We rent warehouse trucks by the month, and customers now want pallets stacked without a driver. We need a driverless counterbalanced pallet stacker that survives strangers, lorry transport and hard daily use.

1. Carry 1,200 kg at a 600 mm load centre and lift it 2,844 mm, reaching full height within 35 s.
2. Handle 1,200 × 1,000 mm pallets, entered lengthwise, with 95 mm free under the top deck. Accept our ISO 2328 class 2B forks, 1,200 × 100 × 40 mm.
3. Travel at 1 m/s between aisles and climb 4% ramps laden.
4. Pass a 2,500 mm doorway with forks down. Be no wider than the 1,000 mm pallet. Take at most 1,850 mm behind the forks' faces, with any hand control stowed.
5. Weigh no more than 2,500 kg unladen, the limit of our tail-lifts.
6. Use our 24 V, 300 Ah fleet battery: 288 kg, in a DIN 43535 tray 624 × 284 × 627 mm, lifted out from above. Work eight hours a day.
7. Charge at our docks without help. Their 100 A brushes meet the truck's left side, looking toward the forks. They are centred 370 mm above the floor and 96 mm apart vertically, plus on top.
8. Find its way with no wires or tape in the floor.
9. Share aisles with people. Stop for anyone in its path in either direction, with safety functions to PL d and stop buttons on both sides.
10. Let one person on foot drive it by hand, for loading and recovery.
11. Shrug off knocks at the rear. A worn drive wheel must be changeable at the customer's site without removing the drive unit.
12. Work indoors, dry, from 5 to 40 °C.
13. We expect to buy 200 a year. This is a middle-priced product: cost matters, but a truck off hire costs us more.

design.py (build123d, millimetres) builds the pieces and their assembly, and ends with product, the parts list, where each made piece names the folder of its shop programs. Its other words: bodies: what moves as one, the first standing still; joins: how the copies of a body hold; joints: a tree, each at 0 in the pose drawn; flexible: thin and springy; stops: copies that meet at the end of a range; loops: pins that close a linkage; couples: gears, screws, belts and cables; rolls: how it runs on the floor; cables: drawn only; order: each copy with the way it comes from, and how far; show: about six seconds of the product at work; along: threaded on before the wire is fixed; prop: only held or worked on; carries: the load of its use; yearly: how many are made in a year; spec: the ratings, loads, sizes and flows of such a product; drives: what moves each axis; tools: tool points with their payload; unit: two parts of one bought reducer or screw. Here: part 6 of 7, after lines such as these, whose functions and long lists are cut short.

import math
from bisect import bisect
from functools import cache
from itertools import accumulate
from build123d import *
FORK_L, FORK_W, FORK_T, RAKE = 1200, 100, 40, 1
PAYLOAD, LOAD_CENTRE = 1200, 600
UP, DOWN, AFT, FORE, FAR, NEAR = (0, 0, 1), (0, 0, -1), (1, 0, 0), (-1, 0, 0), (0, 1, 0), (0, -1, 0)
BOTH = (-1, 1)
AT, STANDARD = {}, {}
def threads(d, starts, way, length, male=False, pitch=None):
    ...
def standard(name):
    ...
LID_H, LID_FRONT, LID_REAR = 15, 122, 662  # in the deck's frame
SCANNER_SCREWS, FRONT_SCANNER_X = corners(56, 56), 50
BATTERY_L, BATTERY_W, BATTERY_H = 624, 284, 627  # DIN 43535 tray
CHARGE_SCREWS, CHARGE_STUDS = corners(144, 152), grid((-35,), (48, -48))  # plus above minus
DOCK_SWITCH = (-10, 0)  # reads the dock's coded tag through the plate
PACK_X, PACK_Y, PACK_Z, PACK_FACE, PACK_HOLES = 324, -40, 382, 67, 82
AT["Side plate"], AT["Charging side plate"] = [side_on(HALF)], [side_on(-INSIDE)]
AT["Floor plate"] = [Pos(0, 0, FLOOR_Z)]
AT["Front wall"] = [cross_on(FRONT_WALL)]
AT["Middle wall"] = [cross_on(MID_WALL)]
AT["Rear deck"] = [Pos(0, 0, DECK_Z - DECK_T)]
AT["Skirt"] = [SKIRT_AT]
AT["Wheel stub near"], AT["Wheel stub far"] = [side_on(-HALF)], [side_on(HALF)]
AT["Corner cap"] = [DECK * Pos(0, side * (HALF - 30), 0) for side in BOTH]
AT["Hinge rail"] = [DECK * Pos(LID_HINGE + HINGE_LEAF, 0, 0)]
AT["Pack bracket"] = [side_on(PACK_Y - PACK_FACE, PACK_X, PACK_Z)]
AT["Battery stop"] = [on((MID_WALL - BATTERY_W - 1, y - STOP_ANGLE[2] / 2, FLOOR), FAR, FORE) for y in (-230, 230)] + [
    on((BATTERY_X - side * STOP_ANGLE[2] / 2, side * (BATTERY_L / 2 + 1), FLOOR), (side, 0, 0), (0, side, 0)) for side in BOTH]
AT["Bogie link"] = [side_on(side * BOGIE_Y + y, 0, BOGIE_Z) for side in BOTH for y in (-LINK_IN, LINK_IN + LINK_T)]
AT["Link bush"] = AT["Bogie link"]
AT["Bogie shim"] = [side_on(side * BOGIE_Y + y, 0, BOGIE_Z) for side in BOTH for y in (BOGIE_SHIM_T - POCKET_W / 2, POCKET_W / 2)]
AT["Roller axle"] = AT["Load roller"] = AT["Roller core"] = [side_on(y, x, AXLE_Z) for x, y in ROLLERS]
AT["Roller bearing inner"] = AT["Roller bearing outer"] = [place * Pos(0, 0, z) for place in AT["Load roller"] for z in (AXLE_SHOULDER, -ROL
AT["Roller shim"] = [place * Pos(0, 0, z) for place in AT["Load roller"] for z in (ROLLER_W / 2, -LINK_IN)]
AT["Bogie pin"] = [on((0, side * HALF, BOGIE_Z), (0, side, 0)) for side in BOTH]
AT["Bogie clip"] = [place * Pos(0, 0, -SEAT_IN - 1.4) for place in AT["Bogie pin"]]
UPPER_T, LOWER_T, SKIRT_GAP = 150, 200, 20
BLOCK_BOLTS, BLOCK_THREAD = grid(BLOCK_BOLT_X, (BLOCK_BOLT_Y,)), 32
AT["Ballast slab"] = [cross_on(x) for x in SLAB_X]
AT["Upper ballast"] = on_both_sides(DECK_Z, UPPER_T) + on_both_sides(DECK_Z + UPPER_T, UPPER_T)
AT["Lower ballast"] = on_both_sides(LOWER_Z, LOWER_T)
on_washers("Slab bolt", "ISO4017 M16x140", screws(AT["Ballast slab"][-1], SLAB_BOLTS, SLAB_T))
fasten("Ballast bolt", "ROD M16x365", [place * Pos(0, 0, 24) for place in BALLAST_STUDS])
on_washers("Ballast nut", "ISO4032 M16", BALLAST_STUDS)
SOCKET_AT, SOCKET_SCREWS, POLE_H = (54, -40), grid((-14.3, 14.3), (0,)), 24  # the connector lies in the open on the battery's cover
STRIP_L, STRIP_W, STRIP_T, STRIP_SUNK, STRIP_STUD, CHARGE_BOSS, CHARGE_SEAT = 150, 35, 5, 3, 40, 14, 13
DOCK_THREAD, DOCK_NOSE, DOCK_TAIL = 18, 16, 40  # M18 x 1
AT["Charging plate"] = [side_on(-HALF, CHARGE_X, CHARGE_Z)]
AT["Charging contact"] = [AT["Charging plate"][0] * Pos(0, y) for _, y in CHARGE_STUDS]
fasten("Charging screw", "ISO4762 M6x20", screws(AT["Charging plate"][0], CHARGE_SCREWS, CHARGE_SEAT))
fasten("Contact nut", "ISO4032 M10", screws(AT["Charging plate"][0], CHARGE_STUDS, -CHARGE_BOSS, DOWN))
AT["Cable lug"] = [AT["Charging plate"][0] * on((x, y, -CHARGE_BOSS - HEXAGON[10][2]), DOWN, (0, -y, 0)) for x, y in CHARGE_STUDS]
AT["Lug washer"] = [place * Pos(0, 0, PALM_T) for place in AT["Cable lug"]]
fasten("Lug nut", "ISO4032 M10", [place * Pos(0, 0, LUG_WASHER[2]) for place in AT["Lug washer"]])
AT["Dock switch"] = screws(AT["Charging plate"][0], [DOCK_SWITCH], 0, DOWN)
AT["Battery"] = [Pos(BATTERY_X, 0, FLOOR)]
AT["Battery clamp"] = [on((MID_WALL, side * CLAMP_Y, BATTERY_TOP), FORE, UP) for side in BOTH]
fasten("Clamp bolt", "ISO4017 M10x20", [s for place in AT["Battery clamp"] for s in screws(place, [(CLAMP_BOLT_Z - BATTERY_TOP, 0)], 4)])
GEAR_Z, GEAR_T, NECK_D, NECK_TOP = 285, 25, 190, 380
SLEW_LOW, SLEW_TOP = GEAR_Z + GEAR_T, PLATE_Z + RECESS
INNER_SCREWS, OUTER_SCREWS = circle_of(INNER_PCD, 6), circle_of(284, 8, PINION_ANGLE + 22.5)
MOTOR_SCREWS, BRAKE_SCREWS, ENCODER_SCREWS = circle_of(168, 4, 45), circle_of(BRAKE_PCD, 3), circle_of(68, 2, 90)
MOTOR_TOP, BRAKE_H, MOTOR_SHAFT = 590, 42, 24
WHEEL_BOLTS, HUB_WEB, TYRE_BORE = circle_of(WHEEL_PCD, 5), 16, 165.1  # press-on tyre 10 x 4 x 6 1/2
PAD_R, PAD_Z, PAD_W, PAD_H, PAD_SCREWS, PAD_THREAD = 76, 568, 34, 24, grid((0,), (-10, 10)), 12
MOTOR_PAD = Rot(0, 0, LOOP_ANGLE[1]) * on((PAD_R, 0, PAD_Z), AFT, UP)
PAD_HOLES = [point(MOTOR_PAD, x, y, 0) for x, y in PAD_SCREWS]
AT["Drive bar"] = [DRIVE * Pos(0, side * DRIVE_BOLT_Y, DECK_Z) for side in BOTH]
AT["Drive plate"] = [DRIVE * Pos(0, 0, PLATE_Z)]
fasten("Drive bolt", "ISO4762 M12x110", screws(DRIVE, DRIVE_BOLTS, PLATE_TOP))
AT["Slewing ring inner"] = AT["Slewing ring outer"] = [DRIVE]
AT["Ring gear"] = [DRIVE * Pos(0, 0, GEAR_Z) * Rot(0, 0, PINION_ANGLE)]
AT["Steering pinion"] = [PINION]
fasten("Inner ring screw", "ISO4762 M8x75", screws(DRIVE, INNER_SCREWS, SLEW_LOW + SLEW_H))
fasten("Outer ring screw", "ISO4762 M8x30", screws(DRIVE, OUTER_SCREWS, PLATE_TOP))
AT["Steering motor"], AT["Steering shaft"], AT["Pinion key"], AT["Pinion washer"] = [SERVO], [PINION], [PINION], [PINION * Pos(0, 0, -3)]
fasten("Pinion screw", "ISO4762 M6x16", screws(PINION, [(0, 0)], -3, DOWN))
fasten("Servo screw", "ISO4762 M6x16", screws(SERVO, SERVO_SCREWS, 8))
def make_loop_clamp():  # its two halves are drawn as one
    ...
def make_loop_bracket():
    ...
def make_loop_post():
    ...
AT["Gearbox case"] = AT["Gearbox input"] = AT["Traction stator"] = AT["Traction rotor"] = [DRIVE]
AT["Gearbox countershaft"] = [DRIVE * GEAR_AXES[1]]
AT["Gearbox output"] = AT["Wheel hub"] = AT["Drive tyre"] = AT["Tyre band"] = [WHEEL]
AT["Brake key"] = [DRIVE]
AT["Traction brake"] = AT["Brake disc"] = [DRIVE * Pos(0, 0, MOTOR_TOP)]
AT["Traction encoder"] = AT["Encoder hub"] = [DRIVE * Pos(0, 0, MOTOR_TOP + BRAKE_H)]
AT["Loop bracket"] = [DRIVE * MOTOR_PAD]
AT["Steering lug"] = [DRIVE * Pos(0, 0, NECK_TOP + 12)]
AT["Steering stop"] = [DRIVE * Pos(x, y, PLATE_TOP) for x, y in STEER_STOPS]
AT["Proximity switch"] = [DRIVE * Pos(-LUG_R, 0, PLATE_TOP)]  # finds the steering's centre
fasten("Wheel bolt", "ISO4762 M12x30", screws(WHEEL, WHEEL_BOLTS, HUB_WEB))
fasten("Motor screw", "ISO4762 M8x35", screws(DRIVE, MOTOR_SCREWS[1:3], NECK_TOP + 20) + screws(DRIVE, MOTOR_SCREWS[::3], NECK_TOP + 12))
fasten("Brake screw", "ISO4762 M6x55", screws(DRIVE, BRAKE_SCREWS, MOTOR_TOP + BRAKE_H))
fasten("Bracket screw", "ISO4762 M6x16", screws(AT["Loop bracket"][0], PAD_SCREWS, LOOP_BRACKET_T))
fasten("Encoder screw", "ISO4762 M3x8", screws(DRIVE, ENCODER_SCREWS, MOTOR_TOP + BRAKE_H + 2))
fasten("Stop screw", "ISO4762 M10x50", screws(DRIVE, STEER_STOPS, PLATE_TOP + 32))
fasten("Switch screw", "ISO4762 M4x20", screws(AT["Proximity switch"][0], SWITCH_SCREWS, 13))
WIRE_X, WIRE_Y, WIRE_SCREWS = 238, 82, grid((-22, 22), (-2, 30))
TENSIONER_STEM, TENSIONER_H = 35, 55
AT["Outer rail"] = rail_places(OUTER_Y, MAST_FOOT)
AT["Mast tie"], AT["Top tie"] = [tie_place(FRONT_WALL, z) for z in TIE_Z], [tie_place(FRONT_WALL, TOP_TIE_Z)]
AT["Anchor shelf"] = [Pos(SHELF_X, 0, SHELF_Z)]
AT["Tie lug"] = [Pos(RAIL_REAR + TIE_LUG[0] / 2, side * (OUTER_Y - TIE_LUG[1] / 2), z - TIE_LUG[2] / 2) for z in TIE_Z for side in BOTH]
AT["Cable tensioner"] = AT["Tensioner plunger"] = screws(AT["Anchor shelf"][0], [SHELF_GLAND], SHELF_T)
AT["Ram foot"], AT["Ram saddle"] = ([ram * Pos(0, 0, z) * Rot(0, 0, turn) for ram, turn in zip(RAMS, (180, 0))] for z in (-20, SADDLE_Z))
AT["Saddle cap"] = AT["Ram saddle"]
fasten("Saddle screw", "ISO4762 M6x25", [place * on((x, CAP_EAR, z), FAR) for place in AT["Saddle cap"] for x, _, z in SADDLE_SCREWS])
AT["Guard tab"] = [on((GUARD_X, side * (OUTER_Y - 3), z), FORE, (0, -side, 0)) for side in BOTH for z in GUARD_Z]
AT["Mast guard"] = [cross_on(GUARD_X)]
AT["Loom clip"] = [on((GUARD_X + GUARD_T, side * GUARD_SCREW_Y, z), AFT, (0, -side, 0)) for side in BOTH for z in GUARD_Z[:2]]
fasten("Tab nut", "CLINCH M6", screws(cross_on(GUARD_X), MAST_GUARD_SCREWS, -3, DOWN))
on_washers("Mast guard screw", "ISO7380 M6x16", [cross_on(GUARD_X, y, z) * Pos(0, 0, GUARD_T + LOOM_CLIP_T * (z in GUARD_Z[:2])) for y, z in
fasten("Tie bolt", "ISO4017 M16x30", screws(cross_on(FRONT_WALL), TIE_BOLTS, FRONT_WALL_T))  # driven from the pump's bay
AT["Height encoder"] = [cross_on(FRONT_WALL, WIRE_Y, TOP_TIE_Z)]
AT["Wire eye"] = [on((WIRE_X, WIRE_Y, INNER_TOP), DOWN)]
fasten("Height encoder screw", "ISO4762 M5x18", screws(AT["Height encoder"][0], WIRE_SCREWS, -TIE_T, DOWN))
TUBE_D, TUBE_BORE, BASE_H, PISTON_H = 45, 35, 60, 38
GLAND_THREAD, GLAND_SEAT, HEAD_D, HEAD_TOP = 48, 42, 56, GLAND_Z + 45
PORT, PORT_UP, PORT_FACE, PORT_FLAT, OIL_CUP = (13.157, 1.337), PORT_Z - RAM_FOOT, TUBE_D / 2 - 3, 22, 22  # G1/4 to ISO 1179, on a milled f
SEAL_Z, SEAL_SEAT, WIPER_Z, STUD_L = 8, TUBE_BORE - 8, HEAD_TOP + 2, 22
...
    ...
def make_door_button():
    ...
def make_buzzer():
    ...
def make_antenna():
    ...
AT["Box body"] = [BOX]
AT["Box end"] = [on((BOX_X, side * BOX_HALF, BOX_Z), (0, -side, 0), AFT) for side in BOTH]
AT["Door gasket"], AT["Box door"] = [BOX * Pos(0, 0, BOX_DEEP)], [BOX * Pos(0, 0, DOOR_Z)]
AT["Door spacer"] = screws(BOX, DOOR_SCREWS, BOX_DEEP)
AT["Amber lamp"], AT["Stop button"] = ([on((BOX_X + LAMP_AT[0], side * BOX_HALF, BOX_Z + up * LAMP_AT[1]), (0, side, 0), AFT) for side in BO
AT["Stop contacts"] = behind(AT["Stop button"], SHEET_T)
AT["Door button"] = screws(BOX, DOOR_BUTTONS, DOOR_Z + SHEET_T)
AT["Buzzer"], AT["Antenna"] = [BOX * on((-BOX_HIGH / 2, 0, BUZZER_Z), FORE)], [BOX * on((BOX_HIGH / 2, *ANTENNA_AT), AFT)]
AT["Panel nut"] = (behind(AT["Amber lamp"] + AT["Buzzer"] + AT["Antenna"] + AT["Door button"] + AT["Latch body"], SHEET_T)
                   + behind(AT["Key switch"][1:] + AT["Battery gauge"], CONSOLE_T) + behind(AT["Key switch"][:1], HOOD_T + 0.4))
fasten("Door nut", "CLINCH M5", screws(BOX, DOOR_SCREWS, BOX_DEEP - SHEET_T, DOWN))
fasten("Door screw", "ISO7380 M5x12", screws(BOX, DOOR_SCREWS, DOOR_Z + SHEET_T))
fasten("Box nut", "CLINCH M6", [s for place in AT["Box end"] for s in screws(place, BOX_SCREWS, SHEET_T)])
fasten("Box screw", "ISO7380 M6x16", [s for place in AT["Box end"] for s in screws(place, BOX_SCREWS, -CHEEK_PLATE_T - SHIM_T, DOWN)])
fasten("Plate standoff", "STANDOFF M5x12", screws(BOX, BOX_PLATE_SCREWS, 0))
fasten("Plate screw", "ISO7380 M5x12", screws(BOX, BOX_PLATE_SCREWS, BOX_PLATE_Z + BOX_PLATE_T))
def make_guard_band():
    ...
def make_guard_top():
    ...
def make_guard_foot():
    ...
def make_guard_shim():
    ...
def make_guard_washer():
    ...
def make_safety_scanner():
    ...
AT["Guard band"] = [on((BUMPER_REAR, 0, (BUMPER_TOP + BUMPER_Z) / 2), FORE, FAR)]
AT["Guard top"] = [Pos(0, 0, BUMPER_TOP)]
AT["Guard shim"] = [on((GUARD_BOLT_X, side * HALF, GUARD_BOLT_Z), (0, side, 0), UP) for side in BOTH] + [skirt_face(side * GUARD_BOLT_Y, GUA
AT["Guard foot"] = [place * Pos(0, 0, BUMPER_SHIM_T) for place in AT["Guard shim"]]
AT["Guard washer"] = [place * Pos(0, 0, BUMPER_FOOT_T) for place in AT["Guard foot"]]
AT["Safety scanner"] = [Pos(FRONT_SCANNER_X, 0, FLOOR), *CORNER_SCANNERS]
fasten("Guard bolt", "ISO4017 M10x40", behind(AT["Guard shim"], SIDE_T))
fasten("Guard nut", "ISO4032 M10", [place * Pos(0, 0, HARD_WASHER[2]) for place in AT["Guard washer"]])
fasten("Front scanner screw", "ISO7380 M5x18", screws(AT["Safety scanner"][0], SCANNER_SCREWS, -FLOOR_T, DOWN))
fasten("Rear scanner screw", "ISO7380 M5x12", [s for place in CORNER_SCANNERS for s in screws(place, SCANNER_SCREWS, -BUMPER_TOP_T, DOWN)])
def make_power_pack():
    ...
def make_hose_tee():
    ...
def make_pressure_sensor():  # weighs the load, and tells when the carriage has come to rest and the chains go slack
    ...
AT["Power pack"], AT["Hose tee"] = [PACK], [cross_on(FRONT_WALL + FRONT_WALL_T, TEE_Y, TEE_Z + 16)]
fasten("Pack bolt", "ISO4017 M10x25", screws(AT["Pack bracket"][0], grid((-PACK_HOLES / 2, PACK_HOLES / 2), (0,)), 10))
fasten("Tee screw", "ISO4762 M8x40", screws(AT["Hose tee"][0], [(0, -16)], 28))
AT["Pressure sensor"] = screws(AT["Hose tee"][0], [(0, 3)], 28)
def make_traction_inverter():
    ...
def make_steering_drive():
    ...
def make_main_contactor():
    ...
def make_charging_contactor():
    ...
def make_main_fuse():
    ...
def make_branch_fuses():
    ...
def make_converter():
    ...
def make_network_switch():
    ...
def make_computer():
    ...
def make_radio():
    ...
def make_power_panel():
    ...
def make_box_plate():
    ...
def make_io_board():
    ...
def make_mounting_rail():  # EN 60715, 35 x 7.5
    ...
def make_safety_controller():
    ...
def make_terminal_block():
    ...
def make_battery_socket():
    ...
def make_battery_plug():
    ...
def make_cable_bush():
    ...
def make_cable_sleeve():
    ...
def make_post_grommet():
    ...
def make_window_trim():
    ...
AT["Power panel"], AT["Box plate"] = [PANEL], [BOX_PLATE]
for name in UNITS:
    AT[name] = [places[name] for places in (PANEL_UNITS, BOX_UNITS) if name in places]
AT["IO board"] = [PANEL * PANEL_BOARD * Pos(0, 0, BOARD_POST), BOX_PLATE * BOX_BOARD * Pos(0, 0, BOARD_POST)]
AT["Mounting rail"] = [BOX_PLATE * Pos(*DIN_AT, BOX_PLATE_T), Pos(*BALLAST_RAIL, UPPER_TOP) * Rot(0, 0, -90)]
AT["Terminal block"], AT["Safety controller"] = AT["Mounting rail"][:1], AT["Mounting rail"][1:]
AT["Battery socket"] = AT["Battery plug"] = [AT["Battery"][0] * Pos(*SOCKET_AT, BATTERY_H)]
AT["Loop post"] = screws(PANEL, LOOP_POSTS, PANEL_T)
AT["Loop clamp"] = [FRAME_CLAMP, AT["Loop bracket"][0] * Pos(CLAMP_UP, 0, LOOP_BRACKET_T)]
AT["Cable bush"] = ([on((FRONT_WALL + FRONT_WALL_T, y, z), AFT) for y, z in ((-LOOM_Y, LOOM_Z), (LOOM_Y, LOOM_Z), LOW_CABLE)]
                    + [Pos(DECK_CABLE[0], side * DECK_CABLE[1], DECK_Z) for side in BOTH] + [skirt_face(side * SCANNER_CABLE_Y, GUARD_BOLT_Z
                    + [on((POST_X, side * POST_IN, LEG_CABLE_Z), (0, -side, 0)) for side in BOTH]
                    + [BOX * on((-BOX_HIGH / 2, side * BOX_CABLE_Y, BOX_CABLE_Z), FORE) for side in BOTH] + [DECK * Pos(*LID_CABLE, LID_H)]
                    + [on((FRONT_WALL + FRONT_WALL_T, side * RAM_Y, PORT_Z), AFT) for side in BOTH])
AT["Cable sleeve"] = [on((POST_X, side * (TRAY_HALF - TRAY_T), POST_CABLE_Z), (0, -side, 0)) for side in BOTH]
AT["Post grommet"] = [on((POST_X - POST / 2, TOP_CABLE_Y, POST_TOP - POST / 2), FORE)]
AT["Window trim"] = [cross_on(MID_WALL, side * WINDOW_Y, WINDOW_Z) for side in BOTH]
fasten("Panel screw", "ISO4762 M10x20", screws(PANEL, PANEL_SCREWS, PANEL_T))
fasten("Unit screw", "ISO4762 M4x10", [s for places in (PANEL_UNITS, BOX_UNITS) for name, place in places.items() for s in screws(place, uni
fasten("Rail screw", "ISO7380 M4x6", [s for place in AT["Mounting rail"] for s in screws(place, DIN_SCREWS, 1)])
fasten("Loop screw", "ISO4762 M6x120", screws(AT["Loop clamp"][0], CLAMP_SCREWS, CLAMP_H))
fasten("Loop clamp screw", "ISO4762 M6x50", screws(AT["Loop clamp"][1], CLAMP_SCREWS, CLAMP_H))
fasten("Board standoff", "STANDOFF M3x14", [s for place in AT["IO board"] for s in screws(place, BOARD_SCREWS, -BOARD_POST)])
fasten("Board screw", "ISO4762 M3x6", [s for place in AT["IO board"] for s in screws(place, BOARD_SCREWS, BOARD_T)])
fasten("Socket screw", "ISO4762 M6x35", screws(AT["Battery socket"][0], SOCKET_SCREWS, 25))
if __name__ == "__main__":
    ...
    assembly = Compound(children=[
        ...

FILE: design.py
        AT["Head tie"][0] * make_head_tie(),  # Head tie-1
        *[place * make_pulley() for place in AT["Pulley"]],  # Pulley
        *[place * make_pulley_pin() for place in AT["Pulley pin"]],  # Pulley pin
        *[place * make_pulley_hanger() for place in AT["Pulley hanger"]],  # Pulley hanger
        *[place * make_pulley_bearing_inner() for place in AT["Pulley bearing inner"]],  # Pulley bearing inner
        *[place * make_pulley_bearing_outer() for place in AT["Pulley bearing outer"]],  # Pulley bearing outer
        *[place * make_pulley_shim() for place in AT["Pulley shim"]],  # Pulley shim
        *[place * make_pulley_spacer() for place in AT["Pulley spacer"]],  # Pulley spacer
        *[place * make_pulley_clip() for place in AT["Pulley clip"]],  # Pulley clip
        *[place * make_roller_stub() for place in AT["Roller stub"]],  # Roller stub
        *[place * make_side_roller() for place in AT["Side roller"]],  # Side roller
        *[place * make_mast_roller_inner() for place in AT["Mast roller inner"]],  # Mast roller inner
        *[place * make_mast_roller_outer() for place in AT["Mast roller outer"]],  # Mast roller outer
        *[place * make_roller_clip() for place in AT["Roller clip"]],  # Roller clip
        *[place * make_carriage_bar() for place in AT["Carriage bar"]],  # Carriage bar
        *[place * make_carriage_end() for place in AT["Carriage end"]],  # Carriage end
        AT["Cheek near"][0] * make_cheek_near(),  # Cheek near-1
        AT["Cheek far"][0] * make_cheek_far(),  # Cheek far-1
        AT["Anchor bar"][0] * make_anchor_bar(),  # Anchor bar-1
        AT["Sensor plate"][0] * make_sensor_plate(),  # Sensor plate-1
        AT["Switch bracket"][0] * make_switch_bracket(),  # Switch bracket-1
        AT["Pallet camera"][0] * make_pallet_camera(),  # Pallet camera-1
        AT["Load switch"][0] * make_load_switch(),  # Load switch-1
        *[place * standard(STANDARD["Sensor screw"]) for place in AT["Sensor screw"]],  # Sensor screw
        AT["Cable gland"][0] * standard(STANDARD["Cable gland"]),  # Cable gland-1
        *[place * make_fork() for place in AT["Fork"]],  # Fork
        *[place * make_tip_sensor() for place in AT["Tip sensor"]],  # Tip sensor
        *[place * standard(STANDARD["Tip screw"]) for place in AT["Tip screw"]],  # Tip screw
        *[place * make_fork_latch() for place in AT["Fork latch"]],  # Fork latch
        *[place * standard(STANDARD["Fork stop"]) for place in AT["Fork stop"]],  # Fork stop
        *[place * make_chain_anchor() for place in AT["Chain anchor"]],  # Chain anchor
        *[place * standard(STANDARD["Anchor nut"]) for place in AT["Anchor nut"]],  # Anchor nut
        *[place * standard(STANDARD["Anchor lock nut"]) for place in AT["Anchor lock nut"]],  # Anchor lock nut
        AT["Loaded pallet"][0] * make_loaded_pallet(),  # Loaded pallet-1
        AT["Tiller housing"][0] * make_tiller_housing(),  # Tiller housing-1
        AT["Tiller spindle"][0] * make_tiller_spindle(),  # Tiller spindle-1
        *[place * make_tiller_bearing_inner() for place in AT["Tiller bearing inner"]],  # Tiller bearing inner
        *[place * make_tiller_bearing_outer() for place in AT["Tiller bearing outer"]],  # Tiller bearing outer
        AT["Spindle clip"][0] * make_spindle_clip(),  # Spindle clip-1
        AT["Tiller sensor"][0] * make_tiller_sensor(),  # Tiller sensor-1
        AT["Tiller sensor hub"][0] * make_tiller_sensor_hub(),  # Tiller sensor hub-1
        *[place * make_tiller_knuckle() for place in AT["Tiller knuckle"]],  # Tiller knuckle
        AT["Tiller arm"][0] * make_tiller_arm(),  # Tiller arm-1
        AT["Hinge pin"][0] * make_hinge_pin(),  # Hinge pin-1
        AT["Hinge clip"][0] * make_hinge_clip(),  # Hinge clip-1
        AT["Gas spring tube"][0] * make_gas_spring_tube(),  # Gas spring tube-1
        AT["Gas spring rod"][0] * make_gas_spring_rod(),  # Gas spring rod-1
        AT["Tiller head"][0] * make_tiller_head(),  # Tiller head-1
        AT["Tiller cover"][0] * make_tiller_cover(),  # Tiller cover-1
        *[place * make_head_button() for place in AT["Head button"]],  # Head button
        *[place * make_thumb_switch() for place in AT["Thumb switch"]],  # Thumb switch
        AT["Belly switch"][0] * make_belly_switch(),  # Belly switch-1
        *[place * make_button_nut() for place in AT["Button nut"]],  # Button nut
        *[place * make_switch_nut() for place in AT["Switch nut"]],  # Switch nut
        *[place * standard(STANDARD["Housing screw"]) for place in AT["Housing screw"]],  # Housing screw
        *[place * standard(STANDARD["Flange screw"]) for place in AT["Flange screw"]],  # Flange screw
        AT["Swivel lug"][0] * make_swivel_lug(),  # Swivel lug-1
        AT["Nut plate"][0] * make_nut_plate(),  # Nut plate-1
        *[place * make_spring_pin() for place in AT["Spring pin"]],  # Spring pin
        *[place * make_spring_spacer() for place in AT["Spring spacer"]],  # Spring spacer
        *[place * make_crank_spacer() for place in AT["Crank spacer"]],  # Crank spacer
        AT["Buffer post"][0] * make_buffer_post(),  # Buffer post-1
        AT["Tiller buffer"][0] * make_tiller_buffer(),  # Tiller buffer-1
        AT["Hinge sensor"][0] * make_hinge_sensor(),  # Hinge sensor-1
        AT["Hinge sensor hub"][0] * make_hinge_sensor_hub(),  # Hinge sensor hub-1
        *[place * standard(STANDARD["Hinge sensor screw"]) for place in AT["Hinge sensor screw"]],  # Hinge sensor screw
        AT["Hub screw"][0] * standard(STANDARD["Hub screw"]),  # Hub screw-1
        *[place * standard(STANDARD["Tiller sensor screw"]) for place in AT["Tiller sensor screw"]],  # Tiller sensor screw
        *[place * standard(STANDARD["Pin plug"]) for place in AT["Pin plug"]],  # Pin plug
        *[place * standard(STANDARD["Head screw washer"]) for place in AT["Head screw washer"]],  # Head screw washer
        *[place * standard(STANDARD["Head screw"]) for place in AT["Head screw"]],  # Head screw
        *[place * standard(STANDARD["Cover screw"]) for place in AT["Cover screw"]],  # Cover screw
        AT["Hood"][0] * make_hood(),  # Hood-1
        AT["Console"][0] * make_console(),  # Console-1
        AT["Console tray"][0] * make_console_tray(),  # Console tray-1
        *[place * make_console_spacer() for place in AT["Console spacer"]],  # Console spacer
        *[place * make_hood_stay() for place in AT["Hood stay"]],  # Hood stay
        *[place * make_key_switch() for place in AT["Key switch"]],  # Key switch
        AT["Battery gauge"][0] * make_battery_gauge(),  # Battery gauge-1
        AT["Isolator knob"][0] * make_isolator_knob(),  # Isolator knob-1
        AT["Isolator"][0] * make_isolator(),  # Isolator-1
        *[place * standard(STANDARD["Tray nut"]) for place in AT["Tray nut"]],  # Tray nut
        *[place * standard(STANDARD["Isolator screw"]) for place in AT["Isolator screw"]],  # Isolator screw
        *[place * standard(STANDARD["Stay nut"]) for place in AT["Stay nut"]],  # Stay nut
        *[place * standard(STANDARD["Console screw washer"]) for place in AT["Console screw washer"]],  # Console screw washer
        *[place * standard(STANDARD["Console screw"]) for place in AT["Console screw"]],  # Console screw
        *[place * standard(STANDARD["Hood screw washer"]) for place in AT["Hood screw washer"]],  # Hood screw washer
        *[place * standard(STANDARD["Hood screw"]) for place in AT["Hood screw"]],  # Hood screw
        AT["Lid"][0] * make_lid(),  # Lid-1
        AT["Lid rib"][0] * make_lid_rib(),  # Lid rib-1
        AT["Strut pad"][0] * make_strut_pad(),  # Strut pad-1
        AT["Lid bar"][0] * make_lid_bar(),  # Lid bar-1
        AT["Lid strut tube"][0] * make_lid_strut_tube(),  # Lid strut tube-1
        AT["Lid strut rod"][0] * make_lid_strut_rod(),  # Lid strut rod-1
        *[place * make_strut_screw() for place in AT["Strut screw"]],  # Strut screw
        *[place * make_lid_hinge_fixed() for place in AT["Lid hinge fixed"]],  # Lid hinge fixed
        *[place * make_lid_hinge_moving() for place in AT["Lid hinge moving"]],  # Lid hinge moving
        AT["Latch body"][0] * make_latch_body(),  # Latch body-1
        AT["Latch stem"][0] * make_latch_stem(),  # Latch stem-1
        AT["Latch cam"][0] * make_latch_cam(),  # Latch cam-1
        AT["Lid pull"][0] * make_lid_pull(),  # Lid pull-1
        *[place * standard(STANDARD["Pull screw"]) for place in AT["Pull screw"]],  # Pull screw
        AT["Screen case"][0] * make_screen_case(),  # Screen case-1
        AT["Screen"][0] * make_screen(),  # Screen-1
        *[place * standard(STANDARD["Hinge nut"]) for place in AT["Hinge nut"]],  # Hinge nut
        *[place * standard(STANDARD["Hinge screw"]) for place in AT["Hinge screw"]],  # Hinge screw
        AT["Cam screw"][0] * standard(STANDARD["Cam screw"]),  # Cam screw-1
        *[place * standard(STANDARD["Screen nut"]) for place in AT["Screen nut"]],  # Screen nut
        *[place * standard(STANDARD["Screen foot screw"]) for place in AT["Screen foot screw"]],  # Screen foot screw
        *[place * standard(STANDARD["Screen screw"]) for place in AT["Screen screw"]],  # Screen screw
        AT["Post"][0] * make_post(),  # Post-1
        *[place * make_post_foot() for place in AT["Post foot"]],  # Post foot
        *[place * make_post_shim() for place in AT["Post shim"]],  # Post shim
        *[place * make_post_plug() for place in AT["Post plug"]],  # Post plug
        *[place * make_box_cheek() for place in AT["Box cheek"]],  # Box cheek
        *[place * make_box_shim() for place in AT["Box shim"]],  # Box shim
        AT["Scanner bracket"][0] * make_scanner_bracket(),  # Scanner bracket-1
        AT["Levelling plate"][0] * make_levelling_plate(),  # Levelling plate-1
        AT["Navigation scanner"][0] * make_navigation_scanner(),  # Navigation scanner-1
        AT["Navigation head"][0] * make_navigation_head(),  # Navigation head-1
        *[place * standard(STANDARD["Navigation screw"]) for place in AT["Navigation screw"]],  # Navigation screw
        *[place * standard(STANDARD["Post bolt"]) for place in AT["Post bolt"]],  # Post bolt
        *[place * standard(STANDARD["Post nut"]) for place in AT["Post nut"]],  # Post nut
        AT["Box body"][0] * make_box_body(),  # Box body-1
        *[place * make_box_end() for place in AT["Box end"]],  # Box end
        AT["Door gasket"][0] * make_door_gasket(),  # Door gasket-1
        AT["Box door"][0] * make_box_door(),  # Box door-1
        *[place * make_door_spacer() for place in AT["Door spacer"]],  # Door spacer

        *[place * make_amber_lamp() for place in AT["Amber lamp"]],  # Amber lamp
        *[place * make_stop_button() for place in AT["Stop button"]],  # Stop button
        *[place * make_stop_contacts() for place in AT["Stop contacts"]],  # Stop contacts
        *[place * make_door_button() for place in AT["Door button"]],  # Door button
        AT["Buzzer"][0] * make_buzzer(),  # Buzzer-1
        AT["Antenna"][0] * make_antenna(),  # Antenna-1
        *[place * make_panel_nut() for place in AT["Panel nut"]],  # Panel nut
        *[place * standard(STANDARD["Door nut"]) for place in AT["Door nut"]],  # Door nut
        *[place * standard(STANDARD["Door screw"]) for place in AT["Door screw"]],  # Door screw
        *[place * standard(STANDARD["Box nut"]) for place in AT["Box nut"]],  # Box nut
        *[place * standard(STANDARD["Box screw"]) for place in AT["Box screw"]],  # Box screw
        *[place * standard(STANDARD["Plate standoff"]) for place in AT["Plate standoff"]],  # Plate standoff
        *[place * standard(STANDARD["Plate screw"]) for place in AT["Plate screw"]],  # Plate screw
        AT["Guard band"][0] * make_guard_band(),  # Guard band-1
        AT["Guard top"][0] * make_guard_top(),  # Guard top-1
        *[place * make_guard_foot() for place in AT["Guard foot"]],  # Guard foot
        *[place * make_guard_shim() for place in AT["Guard shim"]],  # Guard shim
        *[place * make_guard_washer() for place in AT["Guard washer"]],  # Guard washer
        *[place * standard(STANDARD["Guard nut"]) for place in AT["Guard nut"]],  # Guard nut
        *[place * make_safety_scanner() for place in AT["Safety scanner"]],  # Safety scanner
        *[place * standard(STANDARD["Guard bolt"]) for place in AT["Guard bolt"]],  # Guard bolt
        *[place * standard(STANDARD["Front scanner screw"]) for place in AT["Front scanner screw"]],  # Front scanner screw
        *[place * standard(STANDARD["Rear scanner screw"]) for place in AT["Rear scanner screw"]],  # Rear scanner screw
        AT["Power pack"][0] * make_power_pack(),  # Power pack-1
        AT["Hose tee"][0] * make_hose_tee(),  # Hose tee-1
        *[place * standard(STANDARD["Pack bolt"]) for place in AT["Pack bolt"]],  # Pack bolt
        AT["Tee screw"][0] * standard(STANDARD["Tee screw"]),  # Tee screw-1
        AT["Pressure sensor"][0] * make_pressure_sensor(),  # Pressure sensor-1
        AT["Power panel"][0] * make_power_panel(),  # Power panel-1
        AT["Box plate"][0] * make_box_plate(),  # Box plate-1
        AT["Traction inverter"][0] * make_traction_inverter(),  # Traction inverter-1
        AT["Steering drive"][0] * make_steering_drive(),  # Steering drive-1
        AT["Main contactor"][0] * make_main_contactor(),  # Main contactor-1
        AT["Charging contactor"][0] * make_charging_contactor(),  # Charging contactor-1
        AT["Main fuse"][0] * make_main_fuse(),  # Main fuse-1
        AT["Branch fuses"][0] * make_branch_fuses(),  # Branch fuses-1
        AT["Converter"][0] * make_converter(),  # Converter-1
        *[place * make_network_switch() for place in AT["Network switch"]],  # Network switch
        AT["Computer"][0] * make_computer(),  # Computer-1
        AT["Radio"][0] * make_radio(),  # Radio-1
        *[place * make_io_board() for place in AT["IO board"]],  # IO board
        *[place * make_mounting_rail() for place in AT["Mounting rail"]],  # Mounting rail
        AT["Terminal block"][0] * make_terminal_block(),  # Terminal block-1
        AT["Safety controller"][0] * make_safety_controller(),  # Safety controller-1
        AT["Battery socket"][0] * make_battery_socket(),  # Battery socket-1
        AT["Battery plug"][0] * make_battery_plug(),  # Battery plug-1
        *[place * make_loop_post() for place in AT["Loop post"]],  # Loop post
        AT["Loop bracket"][0] * make_loop_bracket(),  # Loop bracket-1
        *[place * make_loop_clamp() for place in AT["Loop clamp"]],  # Loop clamp
        *[place * make_cable_bush() for place in AT["Cable bush"]],  # Cable bush
        *[place * make_cable_sleeve() for place in AT["Cable sleeve"]],  # Cable sleeve
        AT["Post grommet"][0] * make_post_grommet(),  # Post grommet-1
        *[place * make_window_trim() for place in AT["Window trim"]],  # Window trim
        *[place * standard(STANDARD["Panel screw"]) for place in AT["Panel screw"]],  # Panel screw
        *[place * standard(STANDARD["Unit screw"]) for place in AT["Unit screw"]],  # Unit screw
        *[place * standard(STANDARD["Rail screw"]) for place in AT["Rail screw"]],  # Rail screw
        *[place * standard(STANDARD["Loop screw"]) for place in AT["Loop screw"]],  # Loop screw
        *[place * standard(STANDARD["Loop clamp screw"]) for place in AT["Loop clamp screw"]],  # Loop clamp screw
        *[place * standard(STANDARD["Bracket screw"]) for place in AT["Bracket screw"]],  # Bracket screw
        *[place * standard(STANDARD["Board standoff"]) for place in AT["Board standoff"]],  # Board standoff
        *[place * standard(STANDARD["Board screw"]) for place in AT["Board screw"]],  # Board screw
        *[place * standard(STANDARD["Socket screw"]) for place in AT["Socket screw"]],  # Socket screw
    ])

RED, GREY, MAST, BLACK, DARK_PLASTIC = "#b02a16 paint", "#2c3336 paint", "#1f2527 paint", "#131415 paint", "#262c2c plastic"
LOAD_N = round(PAYLOAD * 9.81)
product = {
    "name": "Driverless counterbalanced pallet stacker",
    "yearly": 200,
    "pieces": {
        "Side plate": {"folder": "side_plate", "material": "mild steel S235", "finish": RED},
        "Charging side plate": {"folder": "charging_side_plate", "material": "mild steel S235", "finish": RED},
        "Floor plate": {"folder": "floor_plate", "material": "mild steel S235", "finish": RED},
        "Front wall": {"folder": "front_wall", "material": "structural steel S355", "finish": RED},
        "Middle wall": {"folder": "middle_wall", "material": "mild steel S235", "finish": RED},
        "Rear deck": {"folder": "rear_deck", "material": "mild steel S235", "finish": RED},
        "Skirt": {"folder": "skirt", "material": "mild steel S235", "finish": RED},
        "Wheel stub near": {"folder": "wheel_stub_near", "material": "cast steel", "finish": RED},
        "Wheel stub far": {"folder": "wheel_stub_far", "material": "cast steel", "finish": RED},
        "Corner cap": {"folder": "corner_cap", "material": "mild steel S235", "finish": GREY},
        "Hinge rail": {"folder": "hinge_rail", "material": "mild steel S235", "finish": GREY},
        "Pack bracket": {"folder": "pack_bracket", "material": "mild steel S235", "finish": RED},
        "Battery stop": {"folder": "battery_stop", "material": "mild steel S235", "finish": RED},
        "Bogie link": {"folder": "bogie_link", "material": "structural steel S355", "finish": "blackened steel"},
        "Link bush": {"bought": "wrapped PTFE-lined bush 20 x 23 x 10", "finish": "bronze", "material": "phosphor bronze", "grams": 7},
        "Bogie shim": {"bought": "pack of shim washers DIN 988 20 x 28, 2.8 thick", "finish": "steel", "material": "spring steel"},
        "Roller axle": {"folder": "roller_axle", "material": "steel C45", "finish": "steel"},
        "Load roller": {"bought": "polyurethane load roller 85 x 80 on a steel core, 1000 kg", "finish": "#6b2a1e plastic", "material": "TPU"},
        "Roller core": {"bought": "polyurethane load roller 85 x 80 on a steel core, 1000 kg", "finish": "steel", "material": "mild steel S235"},
        "Roller bearing inner": {"bought": "BEARING 6204"},
        "Roller bearing outer": {"bought": "BEARING 6204"},
        "Roller shim": {"bought": "shim washer DIN 988 20 x 28 x 1", "finish": "steel", "material": "spring steel"},
        "Bogie pin": {"folder": "bogie_pin", "material": "steel C45", "finish": "blackened steel"},
        "Bogie clip": {"bought": "circlip DIN 471 20", "finish": "blackened steel", "material": "spring steel", "flexible": True},
        "Ballast slab": {"folder": "ballast_slab", "material": "mild steel S235", "finish": GREY},
        "Upper ballast": {"folder": "upper_ballast", "material": "mild steel S235", "finish": GREY},
        "Lower ballast": {"folder": "lower_ballast", "material": "mild steel S235", "finish": GREY, "threads": [t for z, way in ((0, UP), (LOWER_T, DOWN)) for t in threads(16, [(x, y, z) for x, y in BLOCK_BOLTS], way, BLOCK_THREAD)]},
        "Battery": {"bought": "sealed lithium iron phosphate traction battery 24 V 300 Ah with protection and thermistor, CAN, in a ballasted tray for 3 PzS 375", "finish": "#3a3d40 paint", "grams": 288000, "threads": threads(6, [(SOCKET_AT[0] + x, SOCKET_AT[1], BATTERY_H) for x, _ in SOCKET_SCREWS], DOWN, 13)},
        "Charging plate": {"bought": "charging contact plate, two poles, 60 V 100 A", "finish": "#2c7a30 plastic", "material": "PA6", "threads": threads(DOCK_THREAD, [(*DOCK_SWITCH, 0)], UP, DOCK_NOSE + 1.5, False, 1)},
        "Charging contact": {"bought": "charging contact plate, two poles, 60 V 100 A", "finish": "copper", "material": "copper", "threads": threads(10, [(CHARGE_STUDS[0][0], 0, -STRIP_STUD)], UP, STRIP_STUD, True)},
        "Cable lug": {"bought": "angled crimp lug 35 mm2 for M10, tinned", "finish": "copper", "material": "copper"},
        "Lug washer": {"bought": "conical spring washer DIN 6796 10.5 x 23 x 2.5", "finish": "zinc steel", "material": "spring steel"},
        "Dock switch": {"bought": "coded RFID safety switch M18 x 1, 24 V, 15 mm range, two safe outputs", "finish": "#e0b000 plastic", "grams": 45, "threads": threads(DOCK_THREAD, [(0, 0, 0)], DOWN, DOCK_NOSE, True, 1)},
        "Battery clamp": {"folder": "battery_clamp", "material": "mild steel S235", "finish": "zinc steel"},
        "Drive bar": {"folder": "drive_bar", "material": "mild steel S235", "finish": GREY},
        "Drive plate": {"folder": "drive_plate", "material": "structural steel S355", "finish": GREY},
        "Slewing ring inner": {"bought": "four-point slewing bearing 190 x 310 x 43, sealed", "finish": "steel", "material": "alloy steel 42CrMo4"},
        "Slewing ring outer": {"bought": "four-point slewing bearing 190 x 310 x 43, sealed", "finish": "steel", "material": "alloy steel 42CrMo4", "threads": threads(8, [(x, y, SLEW_TOP) for x, y in OUTER_SCREWS], DOWN, 18)},
        "Ring gear": {"folder": "ring_gear", "material": "alloy steel 42CrMo4", "finish": "blackened steel"},
        "Steering pinion": {"folder": "steering_pinion", "material": "case-hardening steel 16MnCr5", "finish": "steel"},
        "Steering motor": {"bought": "servo gearmotor 24 V 400 W, 3000 rpm, planetary gearbox 40:1, absolute encoder", "finish": "black paint", "grams": 2600},
        "Steering shaft": {"bought": "servo gearmotor 24 V 400 W, 3000 rpm, planetary gearbox 40:1, absolute encoder", "finish": "steel", "grams": 300, "threads": threads(6, [(0, 0, 0.5)], UP, 16)},
        "Pinion key": {"bought": "parallel key DIN 6885 A 6 x 6 x 25", "finish": "steel", "material": "steel C45"},
        "Pinion washer": {"bought": "shaft end washer 6.4 x 26 x 3", "finish": "zinc steel", "material": "steel C45"},
        "Gearbox case": {"bought": "helical-bevel wheel gearbox 28:1, 400 N m, wheel load 1500 kg, oil-filled", "finish": "#4a5258 paint", "material": "cast iron", "grams": 25000, "threads": threads(8, [(x, y, GEAR_Z) for x, y in INNER_SCREWS], DOWN, 20) + threads(8, [(x, y, NECK_TOP) for x, y in MOTOR_SCREWS], DOWN, 27)},
        "Gearbox input": {"bought": "helical-bevel wheel gearbox 28:1, 400 N m, wheel load 1500 kg, oil-filled", "finish": "steel", "grams": 900},
        "Traction stator": {"bought": "AC traction motor 24 V 1.5 kW, 2500 rpm, 5.7 N m, with thermistor", "finish": "aluminium", "grams": 12500, "threads": threads(6, [(x, y, MOTOR_TOP) for x, y in BRAKE_SCREWS], DOWN, 14) + threads(6, PAD_HOLES, -Plane(MOTOR_PAD).z_dir, PAD_THREAD)},
        "Traction rotor": {"bought": "AC traction motor 24 V 1.5 kW, 2500 rpm, 5.7 N m, with thermistor", "finish": "steel", "grams": 5500},
        "Gearbox countershaft": {"bought": "helical-bevel wheel gearbox 28:1, 400 N m, wheel load 1500 kg, oil-filled", "finish": "steel", "grams": 1050},
        "Gearbox output": {"bought": "helical-bevel wheel gearbox 28:1, 400 N m, wheel load 1500 kg, oil-filled", "finish": "steel", "grams": 5300, "threads": threads(12, [(x, y, 0) for x, y in WHEEL_BOLTS], DOWN, 16)},
        "Wheel hub": {"folder": "wheel_hub", "material": "structural steel S355", "finish": GREY},
        "Drive tyre": {"bought": "polyurethane press-on tyre 254 x 102 x 165.1", "finish": "#6b2a1e plastic", "material": "TPU"},
        "Tyre band": {"bought": "polyurethane press-on tyre 254 x 102 x 165.1", "finish": "steel", "material": "mild steel S235"},
        "Traction brake": {"bought": "spring-applied disc brake 24 V 25 W, 16 N m", "finish": "zinc steel", "grams": 2350, "threads": threads(3, [(x, y, BRAKE_H) for x, y in ENCODER_SCREWS], DOWN, 8)},
        "Brake disc": {"bought": "spring-applied disc brake 24 V 25 W, 16 N m", "finish": "steel", "grams": 250},
        "Brake key": {"bought": "parallel key DIN 6885 A 8 x 7 x 20", "finish": "steel", "material": "steel C45"},
        "Traction encoder": {"bought": "hollow-shaft sine-cosine encoder 1024 lines, 24 V, PL d", "finish": "black plastic", "grams": 130},
        "Encoder hub": {"bought": "hollow-shaft sine-cosine encoder 1024 lines, 24 V, PL d", "finish": "steel", "grams": 20},
        "Loop clamp": {"bought": "two-screw clamp DIN 3015-1 size 4, aluminium, with a rubber-lined bore of 28", "finish": "aluminium", "material": "aluminium 6061-T6"},
        "Loop bracket": {"folder": "loop_bracket", "material": "mild steel S235", "finish": "zinc steel"},
        "Loop post": {"bought": "spacer sleeve 6.6 x 16 x 70", "finish": "aluminium", "material": "aluminium 6061-T6"},
        "Steering lug": {"folder": "steering_lug", "material": "structural steel S355", "finish": "zinc steel"},
        "Steering stop": {"folder": "steering_stop", "material": "mild steel S235", "finish": "zinc steel"},
        "Outer rail": {"folder": "outer_rail", "material": "structural steel S355", "finish": MAST},
        "Mast tie": {"folder": "mast_tie", "material": "structural steel S355", "finish": MAST},
        "Top tie": {"folder": "top_tie", "material": "mild steel S235", "finish": MAST},
        "Anchor shelf": {"folder": "anchor_shelf", "material": "structural steel S355", "finish": MAST},
        "Ram foot": {"folder": "ram_foot", "material": "structural steel S355", "finish": MAST},
        "Ram saddle": {"folder": "ram_saddle", "material": "mild steel S235", "finish": MAST},
        "Saddle cap": {"folder": "saddle_cap", "material": "mild steel S235", "finish": MAST},
        "Guard tab": {"folder": "guard_tab", "material": "mild steel S235", "finish": MAST},
        "Mast guard": {"folder": "mast_guard", "material": "PC", "finish": "clear"},
        "Proximity switch": {"bought": "inductive proximity switch 24 V, block type, 8 mm range", "finish": "#e0b000 plastic", "grams": 40},
        "Loom clip": {"bought": "screw-on cable clamp 14", "finish": "black plastic", "material": "PA6"},
        "Tie lug": {"folder": "tie_lug", "material": "structural steel S355", "finish": MAST},
        "Cable tensioner": {"bought": "spring cable tensioner M16 x 1.5, 60 N, 40 travel", "finish": "zinc steel", "grams": 110, "threads": threads(16, [(0, 0, 0)], DOWN, TENSIONER_STEM, True, 1.5)},
        "Tensioner plunger": {"bought": "spring cable tensioner M16 x 1.5, 60 N, 40 travel", "finish": "black plastic", "grams": 15},
        "Height encoder": {"bought": "draw-wire encoder 2 m, 24 V, two channels, PL d", "finish": "aluminium", "grams": 900, "threads": threads(5, [(x, y, 0) for x, y in WIRE_SCREWS], UP, 10)},
        "Wire eye": {"bought": "draw-wire end fitting M6", "finish": "zinc steel", "grams": 8, "threads": threads(6, [(0, 0, 0)], DOWN, 10, True)},
        "Ram base": {"folder": "ram_base", "material": "structural steel S355", "finish": MAST},
        "Ram head": {"folder": "ram_head", "material": "structural steel S355", "finish": MAST, "threads": threads(GLAND_THREAD, [(0, 0, HEAD_TOP)], DOWN, 24, False, 1.5)},
        "Ram gland": {"folder": "ram_gland", "material": "phosphor bronze", "finish": "bronze", "threads": threads(GLAND_THREAD, [(0, 0, HEAD_TOP - 4)], DOWN, 18, True, 1.5)},
        "Ram tube": {"folder": "ram_tube", "material": "structural steel S355", "finish": MAST},

        "Ram piston": {"folder": "ram_piston", "material": "phosphor bronze", "finish": "bronze", "threads": threads(16, [(0, 0, PISTON_H + 4)], UP, STUD_L - 4, True)},
        "Ram rod": {"folder": "ram_rod", "material": "hardened shaft steel", "finish": "chrome", "threads": threads(16, [(0, 0, 0)], UP, STUD_L + 4)},
        "Piston seal": {"bought": "polyurethane piston seal 35 x 27 x 5.7", "finish": "#2a6f9e plastic", "material": "TPU"},
        "Rod wiper": {"bought": "rod wiper 30 x 38 x 4.8", "finish": "black rubber", "material": "rubber NBR"},
        "Foot washer": {"bought": "hardened washer DIN 6340 10.5 x 28 x 4", "finish": "blackened steel", "material": "steel C45"},
        "Burst valve": {"bought": "hose-burst valve G1/4 with captive seal and hose nipple, 35 MPa", "finish": "zinc steel", "grams": 80, "threads": threads(PORT[0], [(0, 0, 0)], DOWN, 12, True, PORT[1])},
        "Inner rail": {"folder": "inner_rail", "material": "structural steel S355", "finish": MAST},
        "Cross bar": {"folder": "cross_bar", "material": "structural steel S355", "finish": MAST},
        "Head plate": {"folder": "head_plate", "material": "structural steel S355", "finish": MAST},
        "Head tie": {"folder": "head_tie", "material": "mild steel S235", "finish": MAST},
        "Pulley": {"folder": "pulley", "material": "steel C45", "finish": "blackened steel"},
        "Pulley pin": {"folder": "pulley_pin", "material": "steel C45", "finish": "blackened steel"},
        "Pulley hanger": {"folder": "pulley_hanger", "material": "structural steel S355", "finish": MAST},
        "Pulley bearing inner": {"bought": "ball bearing 6305-2RS, 25 x 62 x 17", "finish": "steel", "material": "bearing steel 100Cr6"},
        "Pulley bearing outer": {"bought": "ball bearing 6305-2RS, 25 x 62 x 17", "finish": "steel", "material": "bearing steel 100Cr6"},
        "Pulley shim": {"bought": "pack of shim washers DIN 988 25 x 33, 2 thick", "finish": "steel", "material": "spring steel"},
        "Pulley spacer": {"bought": "spacer ring 25 x 33 x 6", "finish": "steel", "material": "steel C45"},
        "Pulley clip": {"bought": "circlip DIN 471 25", "finish": "blackened steel", "material": "spring steel", "flexible": True},
        "Roller stub": {"folder": "roller_stub", "material": "structural steel S355", "finish": "steel"},
        "Side roller": {"bought": "side roller cartridge 22 with needle roller 16 x 12 and shims", "finish": "steel", "material": "bearing steel 100Cr6"},
        "Mast roller inner": {"bought": "mast roller bearing 35 x 77.7 x 30, 48 kN", "finish": "steel", "material": "bearing steel 100Cr6"},
        "Mast roller outer": {"bought": "mast roller bearing 35 x 77.7 x 30, 48 kN", "finish": "steel", "material": "bearing steel 100Cr6"},
        "Roller clip": {"bought": "circlip DIN 471 35", "finish": "blackened steel", "material": "spring steel", "flexible": True},
        "Carriage bar": {"folder": "carriage_bar", "material": "structural steel S355", "finish": MAST},
        "Carriage end": {"folder": "carriage_end", "material": "structural steel S355", "finish": MAST},
        "Cheek near": {"folder": "cheek_near", "material": "structural steel S355", "finish": MAST},
        "Cheek far": {"folder": "cheek_far", "material": "structural steel S355", "finish": MAST},
        "Anchor bar": {"folder": "anchor_bar", "material": "structural steel S355", "finish": MAST},
        "Sensor plate": {"folder": "sensor_plate", "material": "mild steel S235", "finish": MAST},
        "Switch bracket": {"folder": "switch_bracket", "material": "mild steel S235", "finish": MAST},
        "Pallet camera": {"bought": "3D pallet camera 8 W, power over Ethernet, three 24 V inputs", "finish": "#8a8f94 paint", "grams": 400, "threads": threads(5, [(x, y, 0) for x, y in CAMERA_SCREWS], UP, 9)},
        "Load switch": {"bought": "photoelectric load switch 24 V, background suppression set to 180 mm", "finish": "#1f4f9a plastic", "grams": 50, "threads": threads(5, [(x, y, 0) for x, y in LOAD_SWITCH_SCREWS], UP, 9)},
        "Fork": {"bought": "forged fork arm ISO 2328 class 2B, 100 x 40 x 1200, 1000 kg at 600, with a sensor duct", "finish": BLACK, "material": "alloy steel 42CrMo4", "threads": threads(12, [(FORK_T + LIP / 2, BAR_TOP + HOOK_T, 0)], NEAR, HOOK_T) + threads(4, [(TIP_SCREW - FORK_L, DUCT_Z - DUCT_D / 2, 0)], NEAR, 7)},
        "Tip sensor": {"bought": "photoelectric sensor 24 V, smooth barrel 8 x 40", "finish": "black plastic", "grams": 12},
        "Fork latch": {"bought": "spring indexing plunger M12, pin 8", "finish": "blackened steel", "grams": 70, "threads": threads(12, [(0, 0, 0)], DOWN, HOOK_T - 2, True)},
        "Chain anchor": {"bought": "leaf chain anchor bolt M16 for LH1044, with pin", "finish": "blackened steel", "material": "alloy steel 42CrMo4", "threads": threads(16, [(0, 0, 0)], DOWN, 75, True)},
        "Loaded pallet": {"bought": "pallet 1200 x 1000 with a strapped carton", "finish": "#a59b88 paint", "material": "card", "grams": 36000, "prop": True},
        "Tiller housing": {"folder": "tiller_housing", "material": "aluminium 6061-T6", "finish": "black anodised aluminium"},
        "Tiller spindle": {"folder": "tiller_spindle", "material": "structural steel S355", "finish": GREY},
        "Tiller bearing inner": {"bought": "ball bearing 61910-2RS, 50 x 72 x 12", "finish": "steel", "material": "bearing steel 100Cr6"},
        "Tiller bearing outer": {"bought": "ball bearing 61910-2RS, 50 x 72 x 12", "finish": "steel", "material": "bearing steel 100Cr6"},
        "Spindle clip": {"bought": "circlip DIN 471 50", "finish": "blackened steel", "material": "spring steel", "flexible": True},
        "Tiller sensor": {"bought": "ring angle sensor 24 V, two channels, 50 x 72 x 14", "finish": "black plastic", "grams": 50,
                          "threads": [t for side in BOTH for t in threads(3, [(side * SENSOR_D / 2, 0, SENSOR_H / 2)], (-side, 0, 0), SENSOR_THREAD)]},
        "Tiller sensor hub": {"bought": "ring angle sensor 24 V, two channels, 50 x 72 x 14", "finish": "aluminium", "grams": 20},
        "Tiller knuckle": {"folder": "tiller_knuckle", "material": "structural steel S355", "finish": RED},
        "Tiller arm": {"folder": "tiller_arm", "material": "mild steel S235", "finish": RED},
        "Hinge pin": {"folder": "hinge_pin", "material": "steel C45", "finish": "blackened steel"},
        "Hinge clip": {"bought": "circlip DIN 471 16", "finish": "blackened steel", "material": "spring steel", "flexible": True},
        "Gas spring tube": {"bought": "gas spring 10/22, stroke 35, 1200 N, damped over its stroke in any position", "finish": "black paint", "grams": 130},
        "Gas spring rod": {"bought": "gas spring 10/22, stroke 35, 1200 N, damped over its stroke in any position", "finish": "chrome", "grams": 60},
        "Tiller head": {"folder": "tiller_head", "material": "PA12", "finish": RED},
        "Tiller cover": {"folder": "tiller_cover", "material": "PA12", "finish": DARK_PLASTIC},
        "Head button": {"bought": "push button 12 mm, 24 V", "finish": "black plastic", "grams": 6, "threads": threads(12, [(0, 0, 0)], DOWN, 18, True, 1)},
        "Thumb switch": {"bought": "butterfly travel switch with Hall sensor, 24 V", "finish": "black plastic", "grams": 35, "threads": threads(16, [(0, 0, 0)], DOWN, 28, True, 1)},
        "Belly switch": {"bought": "belly switch, 24 V", "finish": "#b01818 plastic", "grams": 40, "threads": threads(16, [(0, 0, 0)], DOWN, 22, True, 1)},
        "Button nut": {"bought": "ring nut M12 x 1", "finish": "brass", "material": "brass C360", "threads": threads(12, [(0, 0, 0)], UP, 3, False, 1)},
        "Switch nut": {"bought": "ring nut M16 x 1", "finish": "brass", "material": "brass C360", "threads": threads(16, [(0, 0, 0)], UP, 4, False, 1)},
        "Swivel lug": {"folder": "swivel_lug", "material": "structural steel S355", "finish": GREY},
        "Nut plate": {"folder": "nut_plate", "material": "mild steel S235", "finish": RED},
        "Spring pin": {"bought": "hardened dowel pin ISO 8734 8 m6 x 60", "finish": "steel", "material": "bearing steel 100Cr6"},
        "Spring spacer": {"bought": "spacer sleeve 8.2 x 10 x 13", "finish": "brass", "material": "brass C360"},
        "Crank spacer": {"bought": "spacer sleeve 8.2 x 10 x 19.5", "finish": "brass", "material": "brass C360"},
        "Buffer post": {"folder": "buffer_post", "material": "structural steel S355", "finish": GREY},
        "Tiller buffer": {"bought": "conical rubber buffer 20 x 15, stud M6 x 10", "finish": "black rubber", "material": "rubber NR", "threads": threads(6, [(0, 0, 0)], DOWN, 10, True)},
        "Hinge sensor": {"bought": "through-shaft Hall angle sensor 24 V, bore 16, two channels, within 1 deg, PL d", "finish": "black plastic", "grams": 15, "threads": threads(3, [(x, y, 0) for x, y in HINGE_SENSOR_SCREWS], UP, HINGE_SENSOR_T)},
        "Hinge sensor hub": {"bought": "through-shaft Hall angle sensor 24 V, bore 16, two channels, within 1 deg, PL d", "finish": "aluminium", "grams": 10, "threads": threads(3, [HUB_SCREW_AT], FORE, 5)},
        "Hood": {"folder": "hood", "material": "ABS", "finish": DARK_PLASTIC},
        "Console": {"folder": "console", "material": "ABS", "finish": "#686d70 plastic"},
        "Console tray": {"folder": "console_tray", "material": "mild steel S235", "finish": GREY},
        "Console spacer": {"folder": "console_spacer", "material": "aluminium 6061-T6", "finish": "aluminium"},
        "Hood stay": {"folder": "hood_stay", "material": "mild steel S235", "finish": RED},
        "Key switch": {"bought": "key switch 22 mm, 24 V 16 A", "finish": "black plastic", "grams": 60, "threads": threads(22, [(0, 0, 0)], DOWN, 20, True, 1.5)},
        "Battery gauge": {"bought": "battery gauge and hour meter 24 V", "finish": "black plastic", "grams": 50, "threads": threads(22, [(0, 0, 0)], DOWN, 20, True, 1.5)},
        "Isolator knob": {"bought": "battery isolator switch 24 V 250 A, push to open", "finish": "#5a1a1e plastic", "grams": 40, "threads": threads(22, [(0, 0, 0)], DOWN, 22, True, 1.5)},
        "Isolator": {"bought": "battery isolator switch 24 V 250 A, push to open", "finish": "black plastic", "grams": 520, "threads": threads(22, [(0, 0, 0)], DOWN, 24, False, 1.5)},
        "Lid": {"folder": "lid", "material": "steel DC01", "finish": GREY},
        "Lid rib": {"folder": "lid_rib", "material": "structural steel S355", "finish": GREY},
        "Strut pad": {"folder": "strut_pad", "material": "mild steel S235", "finish": RED},
        "Lid bar": {"folder": "lid_bar", "material": "mild steel S235", "finish": GREY},
        "Lid strut tube": {"bought": "gas strut 8/18, stroke 165, 350 N, damped", "finish": "black paint", "grams": 130},
        "Lid strut rod": {"bought": "gas strut 8/18, stroke 165, 350 N, damped", "finish": "chrome", "grams": 80},
        "Strut screw": {"bought": "shoulder screw 8 x 12, M6 x 9", "finish": "blackened steel", "material": "alloy steel 42CrMo4", "threads": threads(6, [(0, 0, 0)], DOWN, 9, True)},
        "Lid hinge fixed": {"bought": "torque hinge 60 mm, 4 N m, with stop", "finish": "black paint", "material": "zinc", "grams": 45},
        "Lid hinge moving": {"bought": "torque hinge 60 mm, 4 N m, with stop", "finish": "black paint", "material": "zinc", "grams": 45},
        "Latch body": {"bought": "quarter-turn wing latch 22 mm with detent", "finish": "black paint", "material": "zinc", "grams": 35, "threads": threads(22, [(0, 0, 0)], DOWN, 20, True, 1.5)},
        "Latch stem": {"bought": "quarter-turn wing latch 22 mm with detent", "finish": "chrome", "material": "zinc", "grams": 30, "threads": threads(5, [(0, 0, CAM_H - LID_H - 3.8)], UP, 11.8)},
        "Latch cam": {"bought": "cam 44 x 4 for a quarter-turn latch", "finish": "zinc steel", "material": "steel DC01"},
        "Lid pull": {"bought": "flush pull 100 x 40, fixed from behind", "finish": "black plastic", "material": "PA6-GF30", "threads": threads(4, [(x, y, 0) for x, y in PULL_SCREWS], DOWN, 8)},
        "Screen case": {"folder": "screen_case", "material": "steel DC01", "finish": BLACK},
        "Screen": {"bought": "touch screen 12.3 inch, 12 W, power over Ethernet", "finish": "#0c0c0e plastic", "grams": 1500, "threads": threads(4, [(x, y, SHEET_T) for x, y in VESA], UP, 10)},
        "Post": {"folder": "post", "material": "mild steel S235", "finish": MAST},
        "Post foot": {"folder": "post_foot", "material": "mild steel S235", "finish": MAST},
        "Post shim": {"folder": "post_shim", "material": "galvanised steel DX51D", "finish": "zinc steel"},
        "Box shim": {"folder": "box_shim", "material": "galvanised steel DX51D", "finish": "zinc steel"},
        "Post plug": {"bought": "tube plug 50 x 50", "finish": "black plastic", "material": "LDPE", "grams": 12},
        "Box cheek": {"folder": "box_cheek", "material": "mild steel S235", "finish": MAST},
        "Scanner bracket": {"folder": "scanner_bracket", "material": "mild steel S235", "finish": MAST},
        "Levelling plate": {"folder": "levelling_plate", "material": "aluminium 6061-T6", "finish": "black anodised aluminium"},
        "Navigation scanner": {"bought": "navigation laser scanner 360 deg, 10 W, power over Ethernet", "finish": "#1d2424 paint", "grams": 550, "threads": threads(5, [(x, y, 0) for x, y in NAV_SCREWS], UP, 11)},
        "Navigation head": {"bought": "navigation laser scanner 360 deg, 10 W, power over Ethernet", "finish": "#8c1c24 plastic", "grams": 250},
        "Box body": {"folder": "box_body", "material": "steel DC01", "finish": GREY},
        "Box end": {"folder": "box_end", "material": "steel DC01", "finish": GREY},
        "Door gasket": {"bought": "self-adhesive EPDM foam gasket 3 mm", "finish": "black rubber", "material": "foam"},
        "Box door": {"folder": "box_door", "material": "steel DC01", "finish": GREY},
        "Door spacer": {"bought": "spacer washer 5.3 x 10 x 2", "finish": "zinc steel", "material": "mild steel S235"},
        "Amber lamp": {"bought": "amber LED warning lamp 24 V 3 W", "finish": "#ffa21a plastic", "grams": 70, "threads": threads(22, [(0, 0, 0)], DOWN, 20, True, 1.5)},
        "Stop button": {"bought": "emergency stop button 22 mm, two NC contacts, 24 V 3 A", "finish": "#b01818 plastic", "grams": 40, "threads": threads(22, [(0, 0, 0)], DOWN, 18, True, 1.5)},
        "Stop contacts": {"bought": "emergency stop button 22 mm, two NC contacts, 24 V 3 A", "finish": "black plastic", "grams": 35, "threads": threads(22, [(0, 0, 0)], UP, 20, False, 1.5)},
        "Door button": {"bought": "push button 22 mm, 24 V", "finish": "#2f7d3a plastic", "grams": 30, "threads": threads(22, [(0, 0, 0)], DOWN, 20, True, 1.5)},
        "Buzzer": {"bought": "panel buzzer 24 V 0.5 W", "finish": "black plastic", "grams": 25, "threads": threads(22, [(0, 0, 0)], DOWN, 20, True, 1.5)},
        "Antenna": {"bought": "Wi-Fi puck antenna", "finish": "black plastic", "grams": 50, "threads": threads(22, [(0, 0, 0)], DOWN, 14, True, 1.5)},
        "Panel nut": {"bought": "ring nut M22 x 1.5", "finish": "black plastic", "material": "PA6-GF30", "grams": 3, "threads": threads(22, [(0, 0, 0)], UP, 6, False, 1.5)},
        "Guard band": {"folder": "guard_band", "material": "mild steel S235", "finish": GREY},
        "Guard top": {"folder": "guard_top", "material": "mild steel S235", "finish": GREY},
        "Guard foot": {"folder": "guard_foot", "material": "mild steel S235", "finish": GREY},
        "Guard shim": {"folder": "guard_shim", "material": "galvanised steel DX51D", "finish": "zinc steel"},
        "Guard washer": {"bought": "hardened washer DIN 6340 10.5 x 28 x 4", "finish": "blackened steel", "material": "steel C45"},
        "Safety scanner": {"bought": "safety laser scanner 275 deg, 24 V 6 W, two safe outputs, field-set inputs", "finish": "#1d2424 paint", "grams": 700, "threads": threads(5, [(x, y, 0) for x, y in SCANNER_SCREWS], UP, 11)},
        "Power pack": {"bought": "hydraulic power pack 24 V 2.2 kW, 2.5 ml gear pump, 18 MPa relief, holding and proportional lowering valves, 7 l tank", "finish": "#2b2d30 paint", "grams": 24000, "threads": threads(10, [(side * PACK_HOLES / 2, -PACK_FACE, 0) for side in BOTH], FAR, 18)},
        "Hose tee": {"bought": "hydraulic tee block G1/4 with a gauge port, 35 MPa", "finish": "zinc steel", "grams": 330, "threads": threads(PORT[0], [(0, 3, 28)], DOWN, 13, False, PORT[1])},
        "Pressure sensor": {"bought": "pressure transducer 25 MPa, G1/4, 24 V, two channels", "finish": "steel", "grams": 90, "threads": threads(PORT[0], [(0, 0, 0)], DOWN, 12, True, PORT[1])},
        "Power panel": {"folder": "power_panel", "material": "aluminium 6061-T6", "finish": "aluminium"},
        "Box plate": {"folder": "box_plate", "material": "aluminium 5052-H32", "finish": "aluminium"},
        "Traction inverter": {"bought": "AC traction inverter 24 V 180 A, CANopen, key input with precharge, brake output, safe torque off", "finish": "black plastic", "grams": 2000},
        "Steering drive": {"bought": "servo drive 24 V 50 A peak, CANopen, key input with precharge, safe torque off and safe position", "finish": "#2f4d73 paint", "grams": 650},
        "Main contactor": {"bought": "main contactor 24 V 250 A, coil 12 W, mirror contact", "finish": "black plastic", "grams": 600},

        "Charging contactor": {"bought": "contactor 24 V 150 A, coil 12 W, mirror contact", "finish": "black plastic", "grams": 550},
        "Main fuse": {"bought": "ANL fuse 250 A in its holder", "finish": "black plastic", "grams": 150},
        "Branch fuses": {"bought": "two-way bolt-down fuse holder 32 V with fuses 40 A and 15 A", "finish": "black plastic", "grams": 90},
        "Converter": {"bought": "isolated DC-DC converter 24 V to 24 V 240 W, fused input", "finish": "aluminium", "grams": 700},
